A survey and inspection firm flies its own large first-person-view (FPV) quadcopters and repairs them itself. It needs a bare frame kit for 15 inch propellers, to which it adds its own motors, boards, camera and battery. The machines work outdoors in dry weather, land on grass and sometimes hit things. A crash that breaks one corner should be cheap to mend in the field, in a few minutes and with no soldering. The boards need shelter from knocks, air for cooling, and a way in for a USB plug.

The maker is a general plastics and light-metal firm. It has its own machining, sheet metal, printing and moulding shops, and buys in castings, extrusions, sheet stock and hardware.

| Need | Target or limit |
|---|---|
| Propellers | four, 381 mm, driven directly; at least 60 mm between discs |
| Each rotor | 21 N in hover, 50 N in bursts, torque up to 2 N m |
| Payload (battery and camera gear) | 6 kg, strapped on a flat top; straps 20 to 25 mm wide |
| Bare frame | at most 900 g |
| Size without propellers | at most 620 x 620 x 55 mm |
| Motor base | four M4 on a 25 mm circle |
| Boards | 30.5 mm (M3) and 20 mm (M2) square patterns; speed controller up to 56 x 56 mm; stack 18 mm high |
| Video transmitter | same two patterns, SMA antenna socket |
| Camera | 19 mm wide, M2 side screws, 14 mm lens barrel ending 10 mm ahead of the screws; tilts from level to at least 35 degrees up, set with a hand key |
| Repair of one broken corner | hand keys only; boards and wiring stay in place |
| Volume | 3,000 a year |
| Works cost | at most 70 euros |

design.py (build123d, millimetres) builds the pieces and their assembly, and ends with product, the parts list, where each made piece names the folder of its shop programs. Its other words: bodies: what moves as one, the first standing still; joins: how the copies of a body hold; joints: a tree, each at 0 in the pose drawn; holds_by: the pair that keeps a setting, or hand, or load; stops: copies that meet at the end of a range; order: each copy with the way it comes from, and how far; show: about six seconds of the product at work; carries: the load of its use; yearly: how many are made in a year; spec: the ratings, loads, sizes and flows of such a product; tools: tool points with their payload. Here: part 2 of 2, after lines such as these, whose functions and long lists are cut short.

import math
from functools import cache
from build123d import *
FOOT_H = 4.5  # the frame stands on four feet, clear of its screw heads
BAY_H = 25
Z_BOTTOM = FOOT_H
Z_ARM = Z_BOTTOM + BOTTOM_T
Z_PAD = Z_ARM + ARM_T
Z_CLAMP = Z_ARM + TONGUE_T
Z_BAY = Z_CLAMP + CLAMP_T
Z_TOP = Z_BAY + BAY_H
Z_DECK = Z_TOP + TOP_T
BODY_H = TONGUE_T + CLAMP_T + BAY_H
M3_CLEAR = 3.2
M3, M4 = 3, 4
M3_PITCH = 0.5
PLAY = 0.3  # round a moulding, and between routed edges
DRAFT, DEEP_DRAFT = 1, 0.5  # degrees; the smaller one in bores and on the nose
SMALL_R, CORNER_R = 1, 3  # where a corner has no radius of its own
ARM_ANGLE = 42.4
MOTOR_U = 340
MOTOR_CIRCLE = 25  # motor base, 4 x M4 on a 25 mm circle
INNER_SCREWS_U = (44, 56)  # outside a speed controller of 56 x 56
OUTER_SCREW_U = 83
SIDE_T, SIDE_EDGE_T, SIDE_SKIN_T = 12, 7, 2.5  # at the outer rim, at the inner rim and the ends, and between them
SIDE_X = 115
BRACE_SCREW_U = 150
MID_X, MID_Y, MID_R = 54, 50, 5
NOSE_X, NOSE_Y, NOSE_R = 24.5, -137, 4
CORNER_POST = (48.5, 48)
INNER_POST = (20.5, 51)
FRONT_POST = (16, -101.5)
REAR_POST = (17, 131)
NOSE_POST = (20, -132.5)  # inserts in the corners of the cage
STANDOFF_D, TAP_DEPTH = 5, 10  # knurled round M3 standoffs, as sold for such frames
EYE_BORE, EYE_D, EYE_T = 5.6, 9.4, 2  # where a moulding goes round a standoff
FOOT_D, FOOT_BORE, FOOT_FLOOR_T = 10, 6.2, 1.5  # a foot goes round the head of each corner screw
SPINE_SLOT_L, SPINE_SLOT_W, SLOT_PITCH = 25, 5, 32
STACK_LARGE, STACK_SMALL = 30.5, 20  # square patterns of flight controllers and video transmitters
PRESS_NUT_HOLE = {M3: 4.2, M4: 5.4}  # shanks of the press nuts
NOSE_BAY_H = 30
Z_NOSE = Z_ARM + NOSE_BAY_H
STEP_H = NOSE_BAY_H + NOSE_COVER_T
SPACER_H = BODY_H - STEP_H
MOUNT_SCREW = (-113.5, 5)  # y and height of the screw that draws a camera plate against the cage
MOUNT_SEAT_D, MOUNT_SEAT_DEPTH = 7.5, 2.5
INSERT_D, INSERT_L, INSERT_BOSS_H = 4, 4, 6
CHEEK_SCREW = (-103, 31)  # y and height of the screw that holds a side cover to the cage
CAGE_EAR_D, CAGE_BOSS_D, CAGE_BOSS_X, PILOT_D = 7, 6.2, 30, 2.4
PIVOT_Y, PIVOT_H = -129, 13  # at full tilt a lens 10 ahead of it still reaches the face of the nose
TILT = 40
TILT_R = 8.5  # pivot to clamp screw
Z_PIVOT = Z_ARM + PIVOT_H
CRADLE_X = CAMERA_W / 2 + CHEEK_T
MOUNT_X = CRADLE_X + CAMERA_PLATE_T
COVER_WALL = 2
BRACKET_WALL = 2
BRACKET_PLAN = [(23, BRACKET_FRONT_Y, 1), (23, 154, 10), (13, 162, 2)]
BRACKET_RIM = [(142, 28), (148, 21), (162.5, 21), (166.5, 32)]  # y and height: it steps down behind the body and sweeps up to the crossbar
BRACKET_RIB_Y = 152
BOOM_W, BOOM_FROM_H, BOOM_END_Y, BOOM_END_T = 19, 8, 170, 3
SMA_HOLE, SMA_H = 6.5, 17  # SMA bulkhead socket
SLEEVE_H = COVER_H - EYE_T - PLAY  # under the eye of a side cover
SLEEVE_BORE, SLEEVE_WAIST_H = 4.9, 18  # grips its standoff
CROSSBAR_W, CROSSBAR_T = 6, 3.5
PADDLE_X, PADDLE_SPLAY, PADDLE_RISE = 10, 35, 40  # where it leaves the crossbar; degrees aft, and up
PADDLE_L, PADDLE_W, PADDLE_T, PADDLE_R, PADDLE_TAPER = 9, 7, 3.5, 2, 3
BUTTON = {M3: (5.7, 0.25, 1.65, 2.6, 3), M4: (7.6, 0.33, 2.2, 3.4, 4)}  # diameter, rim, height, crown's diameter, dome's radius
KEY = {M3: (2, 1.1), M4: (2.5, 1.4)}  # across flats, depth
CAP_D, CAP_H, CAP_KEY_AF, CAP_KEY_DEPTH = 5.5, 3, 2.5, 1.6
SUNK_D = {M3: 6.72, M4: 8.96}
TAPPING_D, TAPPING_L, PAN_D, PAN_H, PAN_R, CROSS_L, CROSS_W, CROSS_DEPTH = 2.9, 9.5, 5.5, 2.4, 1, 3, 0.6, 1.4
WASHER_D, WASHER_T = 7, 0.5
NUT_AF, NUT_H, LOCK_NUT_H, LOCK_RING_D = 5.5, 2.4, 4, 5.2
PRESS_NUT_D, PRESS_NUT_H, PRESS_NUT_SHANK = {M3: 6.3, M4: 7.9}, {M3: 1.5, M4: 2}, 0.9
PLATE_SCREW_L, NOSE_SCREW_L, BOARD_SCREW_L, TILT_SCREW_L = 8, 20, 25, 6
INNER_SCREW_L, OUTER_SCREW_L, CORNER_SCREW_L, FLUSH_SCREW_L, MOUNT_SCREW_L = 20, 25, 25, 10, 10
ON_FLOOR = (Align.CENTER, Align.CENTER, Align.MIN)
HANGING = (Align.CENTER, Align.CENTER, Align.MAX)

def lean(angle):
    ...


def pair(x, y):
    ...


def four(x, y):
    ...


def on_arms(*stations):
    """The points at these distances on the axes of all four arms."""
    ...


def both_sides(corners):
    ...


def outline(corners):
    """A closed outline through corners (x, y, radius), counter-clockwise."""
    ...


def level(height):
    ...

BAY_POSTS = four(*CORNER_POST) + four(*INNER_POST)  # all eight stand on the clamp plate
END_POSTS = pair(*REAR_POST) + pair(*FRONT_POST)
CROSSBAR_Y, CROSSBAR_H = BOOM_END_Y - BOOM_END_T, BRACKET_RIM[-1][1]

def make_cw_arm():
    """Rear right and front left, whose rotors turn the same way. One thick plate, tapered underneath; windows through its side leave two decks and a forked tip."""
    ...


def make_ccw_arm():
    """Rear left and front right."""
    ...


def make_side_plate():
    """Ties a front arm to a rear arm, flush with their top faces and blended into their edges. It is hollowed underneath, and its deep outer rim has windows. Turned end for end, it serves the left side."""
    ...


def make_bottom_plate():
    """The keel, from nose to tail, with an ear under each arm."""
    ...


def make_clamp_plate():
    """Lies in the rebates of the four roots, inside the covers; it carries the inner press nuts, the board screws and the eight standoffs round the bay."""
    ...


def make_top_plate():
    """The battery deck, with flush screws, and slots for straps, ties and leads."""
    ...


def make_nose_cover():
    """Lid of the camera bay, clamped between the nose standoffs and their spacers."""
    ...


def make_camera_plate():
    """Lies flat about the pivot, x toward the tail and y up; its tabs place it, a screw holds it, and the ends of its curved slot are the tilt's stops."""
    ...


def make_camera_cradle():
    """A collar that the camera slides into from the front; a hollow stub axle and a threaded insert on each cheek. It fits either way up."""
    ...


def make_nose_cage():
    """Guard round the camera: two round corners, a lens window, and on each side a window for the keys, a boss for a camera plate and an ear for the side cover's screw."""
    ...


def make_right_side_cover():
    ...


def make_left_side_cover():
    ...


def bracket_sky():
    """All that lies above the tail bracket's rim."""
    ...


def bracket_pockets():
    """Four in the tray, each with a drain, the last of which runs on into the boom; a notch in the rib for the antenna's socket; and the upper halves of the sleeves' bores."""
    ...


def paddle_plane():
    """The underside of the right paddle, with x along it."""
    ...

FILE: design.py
def fork():
    """A crossbar with a short, blunt paddle at each end, to which the receiver's antennas are tied."""
    with BuildPart() as part:
        with BuildSketch(paddle_plane()):
            RectangleRounded(2 * PADDLE_L, PADDLE_W, PADDLE_R)
        extrude(amount=PADDLE_T, taper=PADDLE_TAPER)
        mirror(about=Plane.YZ)
        with BuildSketch(level(CROSSBAR_H)):
            with Locations((0, CROSSBAR_Y)):
                Rectangle(2 * PADDLE_X - CROSSBAR_W * lean(PADDLE_SPLAY), CROSSBAR_W, align=(Align.CENTER, Align.MIN))
        extrude(amount=CROSSBAR_T, taper=PADDLE_TAPER)
        with BuildSketch(level(CROSSBAR_H)):
            with Locations((0, CROSSBAR_Y)):
                Rectangle(MID_X, BOOM_W, align=(Align.CENTER, Align.MIN))
        extrude(amount=BOOM_W, taper=PADDLE_TAPER, mode=Mode.INTERSECT)
    return part.part


def antenna_hole():
    with BuildPart() as hole:
        with Locations((0, CROSSBAR_Y - SMALL_R, SMA_H)):
            Cylinder(SMA_HOLE / 2, BODY_H, rotation=(-90, 0, 0), align=ON_FLOOR)
    return hole.part


def make_tail_bracket():
    """An open tray, pushed over the rear standoffs, with a short boom for the video antenna that rises to the fork."""
    rim_h = BRACKET_RIM[0][1]
    with BuildPart() as bracket:
        extrude(level(CROSSBAR_H) * outline(both_sides(BRACKET_PLAN)), -CROSSBAR_H, taper=DRAFT)
        boom = outline(both_sides([(BOOM_W / 2, BRACKET_RIB_Y, SMALL_R), (BOOM_W / 2, BOOM_END_Y, BRACKET_WALL)]))
        extrude(level(CROSSBAR_H) * boom, BOOM_FROM_H - CROSSBAR_H, taper=DRAFT)
        add(bracket_sky(), mode=Mode.SUBTRACT)
        with BuildSketch(level(rim_h)):
            with Locations(*pair(*REAR_POST)):
                Circle(EYE_D / 2)
                Rectangle(EYE_D, EYE_D / 2, align=(Align.CENTER, Align.MIN))
        extrude(amount=-rim_h, taper=DEEP_DRAFT)
        with Locations(*upright(pair(*REAR_POST), rim_h)):
            Cone(EYE_D / 2, EYE_D / 2 - PLAY, SLEEVE_H - rim_h, align=ON_FLOOR)
        with Locations(*pair(*REAR_POST)):
            Cone(SLEEVE_BORE / 2 + SLEEVE_WAIST_H * lean(DEEP_DRAFT), SLEEVE_BORE / 2, SLEEVE_WAIST_H, align=ON_FLOOR, mode=Mode.SUBTRACT)
        add(bracket_pockets(), mode=Mode.SUBTRACT)
        add(antenna_hole(), mode=Mode.SUBTRACT)
        add(fork())
    return bracket.part


def make_standoff(length):
    with BuildPart() as post:
        Cylinder(STANDOFF_D / 2, length, align=ON_FLOOR)
        with Locations(Pos(0, 0, length), Rot(180, 0, 0)):
            Hole(M3 / 2, TAP_DEPTH)
    return post.part


def make_nose_spacer():
    """Carries the nose screw's clamp from the top plate down to the nose cover."""
    with BuildPart() as spacer:
        Cylinder(STANDOFF_D / 2, SPACER_H, align=ON_FLOOR)
        Hole(M3_CLEAR / 2)
    return spacer.part


def make_sunk_screw(length, d=M3):
    key_af, key_depth = KEY[d]
    with BuildPart() as screw:
        Cone(d / 2, SUNK_D[d] / 2, (SUNK_D[d] - d) / 2, align=HANGING)
        Cylinder(d / 2, length, align=HANGING)
        extrude(hexagon(key_af), -key_depth, mode=Mode.SUBTRACT)
    return screw.part


def make_cover_screw():
    with BuildPart() as screw:
        Cylinder(PAN_D / 2, PAN_H, align=ON_FLOOR)
        fillet(screw.edges().sort_by(Axis.Z)[-1], PAN_R)
        Cylinder(TAPPING_D / 2, TAPPING_L, align=HANGING)
        with BuildSketch(level(PAN_H)):
            Rectangle(CROSS_L, CROSS_W)
            Rectangle(CROSS_W, CROSS_L)
        extrude(amount=-CROSS_DEPTH, mode=Mode.SUBTRACT)
    return screw.part


def make_foot():
    """Held by a corner screw, whose head lies inside it."""
    with BuildPart() as foot:
        Cylinder(FOOT_D / 2, FOOT_H, align=ON_FLOOR)
        Hole(M3_CLEAR / 2)
        Cylinder(FOOT_BORE / 2, FOOT_H - FOOT_FLOOR_T, align=ON_FLOOR, mode=Mode.SUBTRACT)
    return foot.part


def make_washer():
    with BuildPart() as washer:
        Cylinder(WASHER_D / 2, WASHER_T, align=ON_FLOOR)
        Hole(M3_CLEAR / 2)
    return washer.part


def hexagon(across_flats, z=0):
    with BuildSketch(Plane.XY.offset(z)) as sketch:
        RegularPolygon(across_flats / 2, 6, major_radius=False)
    return sketch.sketch


def make_button_screw(length, d=M3):
    (head_d, rim, high, crown_d, dome_r), (key_af, key_depth) = BUTTON[d], KEY[d]
    with BuildPart() as screw:
        with BuildSketch(Plane.XZ):
            with BuildLine():
                Polyline((crown_d / 2, high), (0, high), (0, -length), (d / 2, -length), (d / 2, 0), (head_d / 2, 0), (head_d / 2, rim))
                RadiusArc((head_d / 2, rim), (crown_d / 2, high), -dome_r)
            make_face()
        revolve(axis=Axis.Z)
        extrude(hexagon(key_af, high), -key_depth, mode=Mode.SUBTRACT)
    return screw.part


def make_tilt_screw():
    with BuildPart() as screw:
        Cylinder(CAP_D / 2, CAP_H, align=ON_FLOOR)
        Cylinder(M3 / 2, TILT_SCREW_L, align=HANGING)
        extrude(hexagon(CAP_KEY_AF, CAP_H), -CAP_KEY_DEPTH, mode=Mode.SUBTRACT)
    return screw.part


def make_board_nut():
    """A lock nut, whose height keeps the speed controller clear of the clamp plate and its press nuts."""
    with BuildPart() as nut:
        extrude(hexagon(NUT_AF), NUT_H)
        Cylinder(LOCK_RING_D / 2, LOCK_NUT_H, align=ON_FLOOR)
        Hole(M3 / 2)
    return nut.part


def make_press_nut(d):
    with BuildPart() as nut:
        Cylinder(PRESS_NUT_D[d] / 2, PRESS_NUT_H[d], align=ON_FLOOR)
        Cylinder(PRESS_NUT_HOLE[d] / 2, PRESS_NUT_SHANK, align=HANGING)
        Hole(d / 2)
    return nut.part


def make_insert():
    with BuildPart() as insert:
        Cylinder(INSERT_D / 2, INSERT_L, align=HANGING)
        Hole(M3 / 2)
    return insert.part


def upright(points, z):
    return [Pos(x, y, z) for x, y in points]


def inverted(points, z):
    return [Pos(x, y, z) * Rot(180, 0, 0) for x, y in points]


def on_flanks(x, y, z, facing=1):
    """Places on the right and on the left, facing outward, or inward with -1."""
    return [Pos(way * x, y, z) * Rot(0, facing * way * 90, 0) for way in (1, -1)]


def diagonal(angle):
    """Places of the two arms of one diagonal."""
    return [Pos(0, 0, Z_ARM) * Rot(0, 0, angle + half_turn) for half_turn in (0, 180)]


INNER_SCREWS, OUTER_SCREWS, BRACE_SCREWS, MOTORS = on_arms(*INNER_SCREWS_U), on_arms(OUTER_SCREW_U), on_arms(BRACE_SCREW_U), on_arms(MOTOR_U)
BOARD_SCREWS = four(STACK_LARGE / 2, STACK_LARGE / 2)
TILT_AT, MOUNT_AT, CHEEK_AT = (PIVOT_Y + TILT_R, Z_PIVOT), (MOUNT_SCREW[0], Z_ARM + MOUNT_SCREW[1]), (CHEEK_SCREW[0], Z_ARM + CHEEK_SCREW[1])

if __name__ == "__main__":
    cw_arm, ccw_arm, side_plate, camera_plate = make_cw_arm(), make_ccw_arm(), make_side_plate(), make_camera_plate()
    long_standoff, corner_standoff, nose_standoff = map(make_standoff, (BODY_H, BAY_H, NOSE_BAY_H))
    plate_screw, corner_screw, mount_screw = map(make_button_screw, (PLATE_SCREW_L, CORNER_SCREW_L, MOUNT_SCREW_L))
    deck_screw, nose_screw, board_screw, brace_screw = map(make_sunk_screw, (FLUSH_SCREW_L, NOSE_SCREW_L, BOARD_SCREW_L, FLUSH_SCREW_L))
    inner_screw, outer_screw, arm_nut = make_button_screw(INNER_SCREW_L, M4), make_sunk_screw(OUTER_SCREW_L, M4), make_press_nut(M4)
    washer, press_nut, board_nut, insert = make_washer(), make_press_nut(M3), make_board_nut(), make_insert()
    tilt_screw, cover_screw, nose_spacer, foot = make_tilt_screw(), make_cover_screw(), make_nose_spacer(), make_foot()
    assembly = Compound(children=[
        Pos(0, 0, Z_BOTTOM) * make_bottom_plate(),  # Bottom plate-1
        *[place * cw_arm for place in diagonal(ARM_ANGLE)],  # CW arm
        *[place * ccw_arm for place in diagonal(180 - ARM_ANGLE)],  # CCW arm
        Pos(SIDE_X, 0, Z_PAD - SIDE_T) * side_plate,  # Side plate-1
        Pos(-SIDE_X, 0, Z_PAD - SIDE_T) * Rot(0, 0, 180) * side_plate,  # Side plate-2
        Pos(0, 0, Z_CLAMP) * make_clamp_plate(),  # Clamp plate-1
        Pos(0, 0, Z_TOP) * make_top_plate(),  # Top plate-1
        Pos(0, 0, Z_ARM) * make_right_side_cover(),  # Right side cover-1
        Pos(0, 0, Z_ARM) * make_left_side_cover(),  # Left side cover-1
        Pos(0, 0, Z_ARM) * make_tail_bracket(),  # Tail bracket-1
        Pos(0, 0, Z_ARM) * make_nose_cage(),  # Nose cage-1
        Pos(0, 0, Z_NOSE) * make_nose_cover(),  # Nose cover-1
        *[Plane.YZ.location * Pos(PIVOT_Y, Z_PIVOT, x) * camera_plate for x in (CRADLE_X, -MOUNT_X)],  # Camera plate
        Pos(0, PIVOT_Y, Z_PIVOT) * make_camera_cradle(),  # Camera cradle-1
        *[place * corner_standoff for place in upright(BAY_POSTS, Z_BAY)],  # Corner standoff
        *[place * long_standoff for place in upright(pair(*REAR_POST), Z_ARM)],  # Long standoff
        *[place * nose_standoff for place in upright(pair(*FRONT_POST), Z_ARM)],  # Nose standoff
        *[place * nose_spacer for place in upright(pair(*FRONT_POST), Z_ARM + STEP_H)],  # Nose spacer
        *[place * nose_screw for place in upright(pair(*FRONT_POST), Z_DECK)],  # Nose screw, thread lock
        *[place * deck_screw for place in inverted(four(*INNER_POST), Z_CLAMP) + upright(BAY_POSTS + pair(*REAR_POST), Z_DECK)],  # Standoff screw, thread lock
        *[place * outer_screw for place in upright(OUTER_SCREWS, Z_PAD)],  # Outer arm screw, thread lock
        *[place * inner_screw for place in inverted(INNER_SCREWS, Z_BOTTOM)],  # Inner arm screw, thread lock
        *[place * foot for place in upright(four(*CORNER_POST), 0)],  # Foot
        *[place * corner_screw for place in inverted(four(*CORNER_POST), Z_BOTTOM - FOOT_FLOOR_T)],  # Corner screw, thread lock
        *[place * arm_nut for place in upright(INNER_SCREWS, Z_BAY) + inverted(OUTER_SCREWS, Z_BOTTOM)],  # Arm press nut
        *[place * brace_screw for place in upright(BRACE_SCREWS, Z_PAD)],  # Side plate screw, thread lock
        *[place * press_nut for place in inverted(BRACE_SCREWS, Z_PAD - SIDE_EDGE_T) + on_flanks(CRADLE_X, *MOUNT_AT, -1)],  # Press nut
        *[place * board_screw for place in inverted(BOARD_SCREWS, Z_CLAMP)],  # Board screw
        *[place * board_nut for place in upright(BOARD_SCREWS, Z_BAY)],  # Board nut
        *[place * plate_screw for place in inverted(END_POSTS + pair(*NOSE_POST), Z_BOTTOM)],  # Plate screw, thread lock
        *[place * washer for place in on_flanks(MOUNT_X, *TILT_AT) + on_flanks(NOSE_X - MOUNT_SEAT_DEPTH, *MOUNT_AT)],  # Washer
        *[place * tilt_screw for place in on_flanks(MOUNT_X + WASHER_T, *TILT_AT)],  # Tilt screw, thread lock
        *[place * mount_screw for place in on_flanks(NOSE_X - MOUNT_SEAT_DEPTH + WASHER_T, *MOUNT_AT)],  # Camera plate screw, thread lock
        *[place * cover_screw for place in on_flanks(CAGE_BOSS_X + COVER_WALL, *CHEEK_AT)],  # Cover screw
        *[place * insert for place in on_flanks(CRADLE_X, *TILT_AT) + inverted(pair(*NOSE_POST), Z_ARM)],  # Insert
    ])


def copies(name, first, last):
    return [f"{name}-{k}" for k in range(first, last + 1)]


def put(names, way, travel):
    return {"put": names, "from": way, "travel": travel}


def bought_standoff(length):
    threads = [{"male": False, "d": M3, "pitch": M3_PITCH, "from": [0, 0, z], "to": [0, 0, z + way * TAP_DEPTH]} for z, way in ((0, 1), (length, -1))]
    return {"bought": f"knurled round standoff M3 x {length}, female both ends", **ANODISED, "threads": threads}


ABOVE, BELOW, RIGHT, LEFT = [0, 0, 1], [0, 0, -1], [1, 0, 0], [-1, 0, 0]
ARMS = ("CW arm-1", "CCW arm-1", "CW arm-2", "CCW arm-2")  # rear right, rear left, front left, front right
SIDES = ((1, (1, 4)), (2, (2, 3)))  # each side plate, and the corners that it ties
FLANKS = ((1, RIGHT, LEFT), (2, LEFT, RIGHT))
PLATE_SCREW, TILT_CLAMP, POST_SCREW = "Plate screw, thread lock", "Tilt screw, thread lock", "Standoff screw, thread lock"
SIDE_SCREW, MOUNT_CLAMP, CORNER_SCREW = "Side plate screw, thread lock", "Camera plate screw, thread lock", "Corner screw, thread lock"
CARBON = {"material": "phenolic laminate", "finish": "#55585d plastic"}
MATT_CARBON = {**CARBON, "finish": "#25272a plastic"}
NYLON = {"material": "PA6-GF30", "finish": "black plastic"}
ANODISED = {"material": "aluminium 6061-T6", "finish": "black anodised aluminium"}
BLACK_STEEL = {"finish": "blackened steel"}
THRUST = 50  # newtons from one rotor in a burst of full throttle; hover takes about 21
PAYLOAD_KG = 6  # battery and camera gear

product = {
    "name": "15 inch FPV quadcopter frame",
    "yearly": 3000,
    "pieces": {
        "Bottom plate": {"folder": "bottom_plate", **MATT_CARBON},
        "CW arm": {"folder": "cw_arm", **CARBON},
        "CCW arm": {"folder": "ccw_arm", **CARBON},
        "Side plate": {"folder": "side_plate", **CARBON},
        "Clamp plate": {"folder": "clamp_plate", **MATT_CARBON},
        "Top plate": {"folder": "top_plate", **CARBON},
        "Nose cover": {"folder": "nose_cover", **CARBON},
        "Camera plate": {"folder": "camera_plate", **MATT_CARBON},
        "Right side cover": {"folder": "right_side_cover", **NYLON, "finish": "#4a4d52 plastic"},
        "Left side cover": {"folder": "left_side_cover", **NYLON, "finish": "#4a4d52 plastic"},
        "Tail bracket": {"folder": "tail_bracket", "material": "TPU", "finish": "black plastic"},  # 95 Shore A
        "Nose cage": {"folder": "nose_cage", **NYLON},
        "Camera cradle": {"folder": "camera_cradle", **NYLON},
        "Foot": {"folder": "foot", **ANODISED},
        "Corner standoff": bought_standoff(BAY_H),
        "Long standoff": bought_standoff(BODY_H),
        "Nose standoff": bought_standoff(NOSE_BAY_H),
        "Nose spacer": {"bought": f"round spacer {M3_CLEAR} x {STANDOFF_D} x {SPACER_H}", **ANODISED},
        "Nose screw, thread lock": {"bought": f"ISO10642 M3x{NOSE_SCREW_L}", **BLACK_STEEL},
        POST_SCREW: {"bought": f"ISO10642 M3x{FLUSH_SCREW_L}", **BLACK_STEEL},  # a strong lock under the standoffs, a weak one in the top plate
        # Two M4 screws at 2.2 N m and the corner's M3 clamp each root between both plates with 7.7 kN. At a friction of 0.15 a face holds 1150 N; full thrust asks 890 N.
        "Outer arm screw, thread lock": {"bought": f"ISO10642 M4x{OUTER_SCREW_L}", **BLACK_STEEL},
        "Inner arm screw, thread lock": {"bought": f"ISO7380 M4x{INNER_SCREW_L}", **BLACK_STEEL},
        CORNER_SCREW: {"bought": f"ISO7380 M3x{CORNER_SCREW_L}", **BLACK_STEEL},
        "Arm press nut": {"bought": "CLINCH M4"},  # a knurled broaching nut, as laminates need
        SIDE_SCREW: {"bought": f"ISO10642 M3x{FLUSH_SCREW_L}", **BLACK_STEEL},
        PLATE_SCREW: {"bought": f"ISO7380 M3x{PLATE_SCREW_L}", **BLACK_STEEL},
        MOUNT_CLAMP: {"bought": f"ISO7380 M3x{MOUNT_SCREW_L}", **BLACK_STEEL},
        "Cover screw": {"bought": f"TAPPING {TAPPING_D}x{TAPPING_L}", **BLACK_STEEL},
        "Board screw": {"bought": f"ISO10642 M3x{BOARD_SCREW_L}", **BLACK_STEEL},
        TILT_CLAMP: {"bought": f"ISO4762 M3x{TILT_SCREW_L}"},  # with a nylon patch, which locks again after each setting
        "Press nut": {"bought": "CLINCH M3"},  # a knurled broaching nut, as laminates need
        "Board nut": {"bought": "ISO10511 M3"},
        "Washer": {"bought": "ISO7089 M3"},
        "Insert": {"bought": f"INSERT M3x{INSERT_L}"},
    },
    "bodies": {
        "frame": ["Bottom plate-1"],
        "cradle": ["Camera cradle-1", *copies("Insert", 1, 2), *copies(TILT_CLAMP, 1, 2), *copies("Washer", 1, 2)],
    },
    "joins": [
        *[[nut, "Clamp plate-1", "press"] for nut in copies("Arm press nut", 1, 8)],
        *[[nut, "Bottom plate-1", "press"] for nut in copies("Arm press nut", 9, 12)],
        *[[f"Press nut-{k}", f"Side plate-{side}", "press"] for side, corners in SIDES for k in corners],
        *[[f"Press nut-{k + 4}", f"Camera plate-{k}", "press"] for k in (1, 2)],
        *[[insert, "Camera cradle-1", "press"] for insert in copies("Insert", 1, 2)],  # knurled and melted in
        *[[insert, "Nose cage-1", "press"] for insert in copies("Insert", 3, 4)],  # knurled and melted in
        *[["Tail bracket-1", post, "press"] for post in copies("Long standoff", 1, 2)],
    ],
    # The frame is sold bare: motors, propellers, boards, battery and cables are the builder's, so it has no drives.
    "joints": [
        {"name": "camera tilt", "type": "hinge", "on": "frame", "moves": "cradle", "at": [0, PIVOT_Y, Z_PIVOT], "axis": LEFT, "range": [0, TILT], "holds_by": ["Washer-1", "Camera plate-1"]},
    ],
    "stops": [{"joint": "camera tilt", "at": angle, "between": [f"{TILT_CLAMP}-1", "Camera plate-1"]} for angle in (0, TILT)],
    "order": [
        *[{"group": f"side {side}", "steps": [{"put": [f"Side plate-{side}"]}, put([f"Press nut-{k}" for k in corners], BELOW, 10)]} for side, corners in SIDES],
        {"group": "clamp", "steps": [
            {"put": ["Clamp plate-1"]},
            put(copies("Arm press nut", 1, 8), ABOVE, 10),
            put(copies("Board screw", 1, 4), BELOW, 30),
            put(copies("Board nut", 1, 4), ABOVE, 30),
            put(copies("Corner standoff", 5, 8), ABOVE, 30),
            put(copies(POST_SCREW, 1, 4), BELOW, 15),
        ]},
        *[{"group": f"camera plate {k}", "steps": [{"put": [f"Camera plate-{k}"]}, put([f"Press nut-{k + 4}"], inward, 10)]} for k, _, inward in FLANKS],
        {"group": "camera mount", "steps": [
            {"put": ["Camera cradle-1"]},
            *[put([name], outward, 10) for k, outward, _ in FLANKS for name in (f"Insert-{k}", f"@camera plate {k}", f"Washer-{k}", f"{TILT_CLAMP}-{k}")],
        ]},
        {"group": "nose", "steps": [
            {"put": ["Nose cage-1"]},
            put(copies("Insert", 3, 4), BELOW, 10),
            put(["@camera mount"], ABOVE, 40),
            *[put([name], outward, 15) for k, outward, _ in FLANKS for name in (f"Washer-{k + 2}", f"{MOUNT_CLAMP}-{k}")],
        ]},
        {"put": ["Bottom plate-1"]},
        put(copies("Arm press nut", 9, 12), BELOW, 10),
        put(list(ARMS), ABOVE, 30),
        put(copies("Outer arm screw, thread lock", 1, 4), ABOVE, 30),
        put(["@clamp"], ABOVE, 30),
        put(copies("Inner arm screw, thread lock", 1, 8), BELOW, 30),
        put(copies("Corner standoff", 1, 4), ABOVE, 30),
        put(copies("Foot", 1, 4), BELOW, 30),
        put(copies(CORNER_SCREW, 1, 4), BELOW, 30),
        put(["@side 1"], RIGHT, 200),
        put(["@side 2"], LEFT, 200),
        put(copies(SIDE_SCREW, 1, 4), ABOVE, 20),
        put(copies("Long standoff", 1, 2) + copies("Nose standoff", 1, 2), ABOVE, 50),
        put(copies(PLATE_SCREW, 1, 4), BELOW, 15),
        put(["Tail bracket-1"], ABOVE, 50),
        put(["@nose"], ABOVE, 50),
        put(copies(PLATE_SCREW, 5, 6), BELOW, 15),
        put(["Nose cover-1"], ABOVE, 20),
        put(copies("Nose spacer", 1, 2), ABOVE, 20),
        put(["Right side cover-1"], ABOVE, 50),
        put(["Left side cover-1"], ABOVE, 50),
        *[put([f"Cover screw-{k}"], outward, 20) for k, outward, _ in FLANKS],
        put(["Top plate-1"], ABOVE, 20),
        put(copies(POST_SCREW, 5, 14) + copies("Nose screw, thread lock", 1, 2), ABOVE, 25),
    ],
    "show": [
        {"move": {"camera tilt": TILT}, "seconds": 2},
        {"move": {"camera tilt": TILT / 2}, "seconds": 2},
        {"move": {"camera tilt": 0}, "seconds": 2},
    ],
    "tools": [{"on": "Top plate-1", "at": [0, SLOT_PITCH / 2, Z_DECK], "payload_kg": PAYLOAD_KG}],
    "carries": [{"on": ["Top plate-1"], "newtons": 10 * PAYLOAD_KG}],
    "spec": {
        "size": [555, 510, 50],
        "grams": 750,
        "mates": [["CW arm-1", f"PCD {MOTOR_CIRCLE}"], ["Clamp plate-1", f"holes {STACK_LARGE}"], ["Clamp plate-1", f"holes {STACK_SMALL}"]],
        "use": "outdoor",
        "loads": [{"on": arm, "newtons": THRUST, "way": ABOVE, "at": [x, y, Z_PAD]} for arm, (x, y) in zip(ARMS, MOTORS)],
    },
}
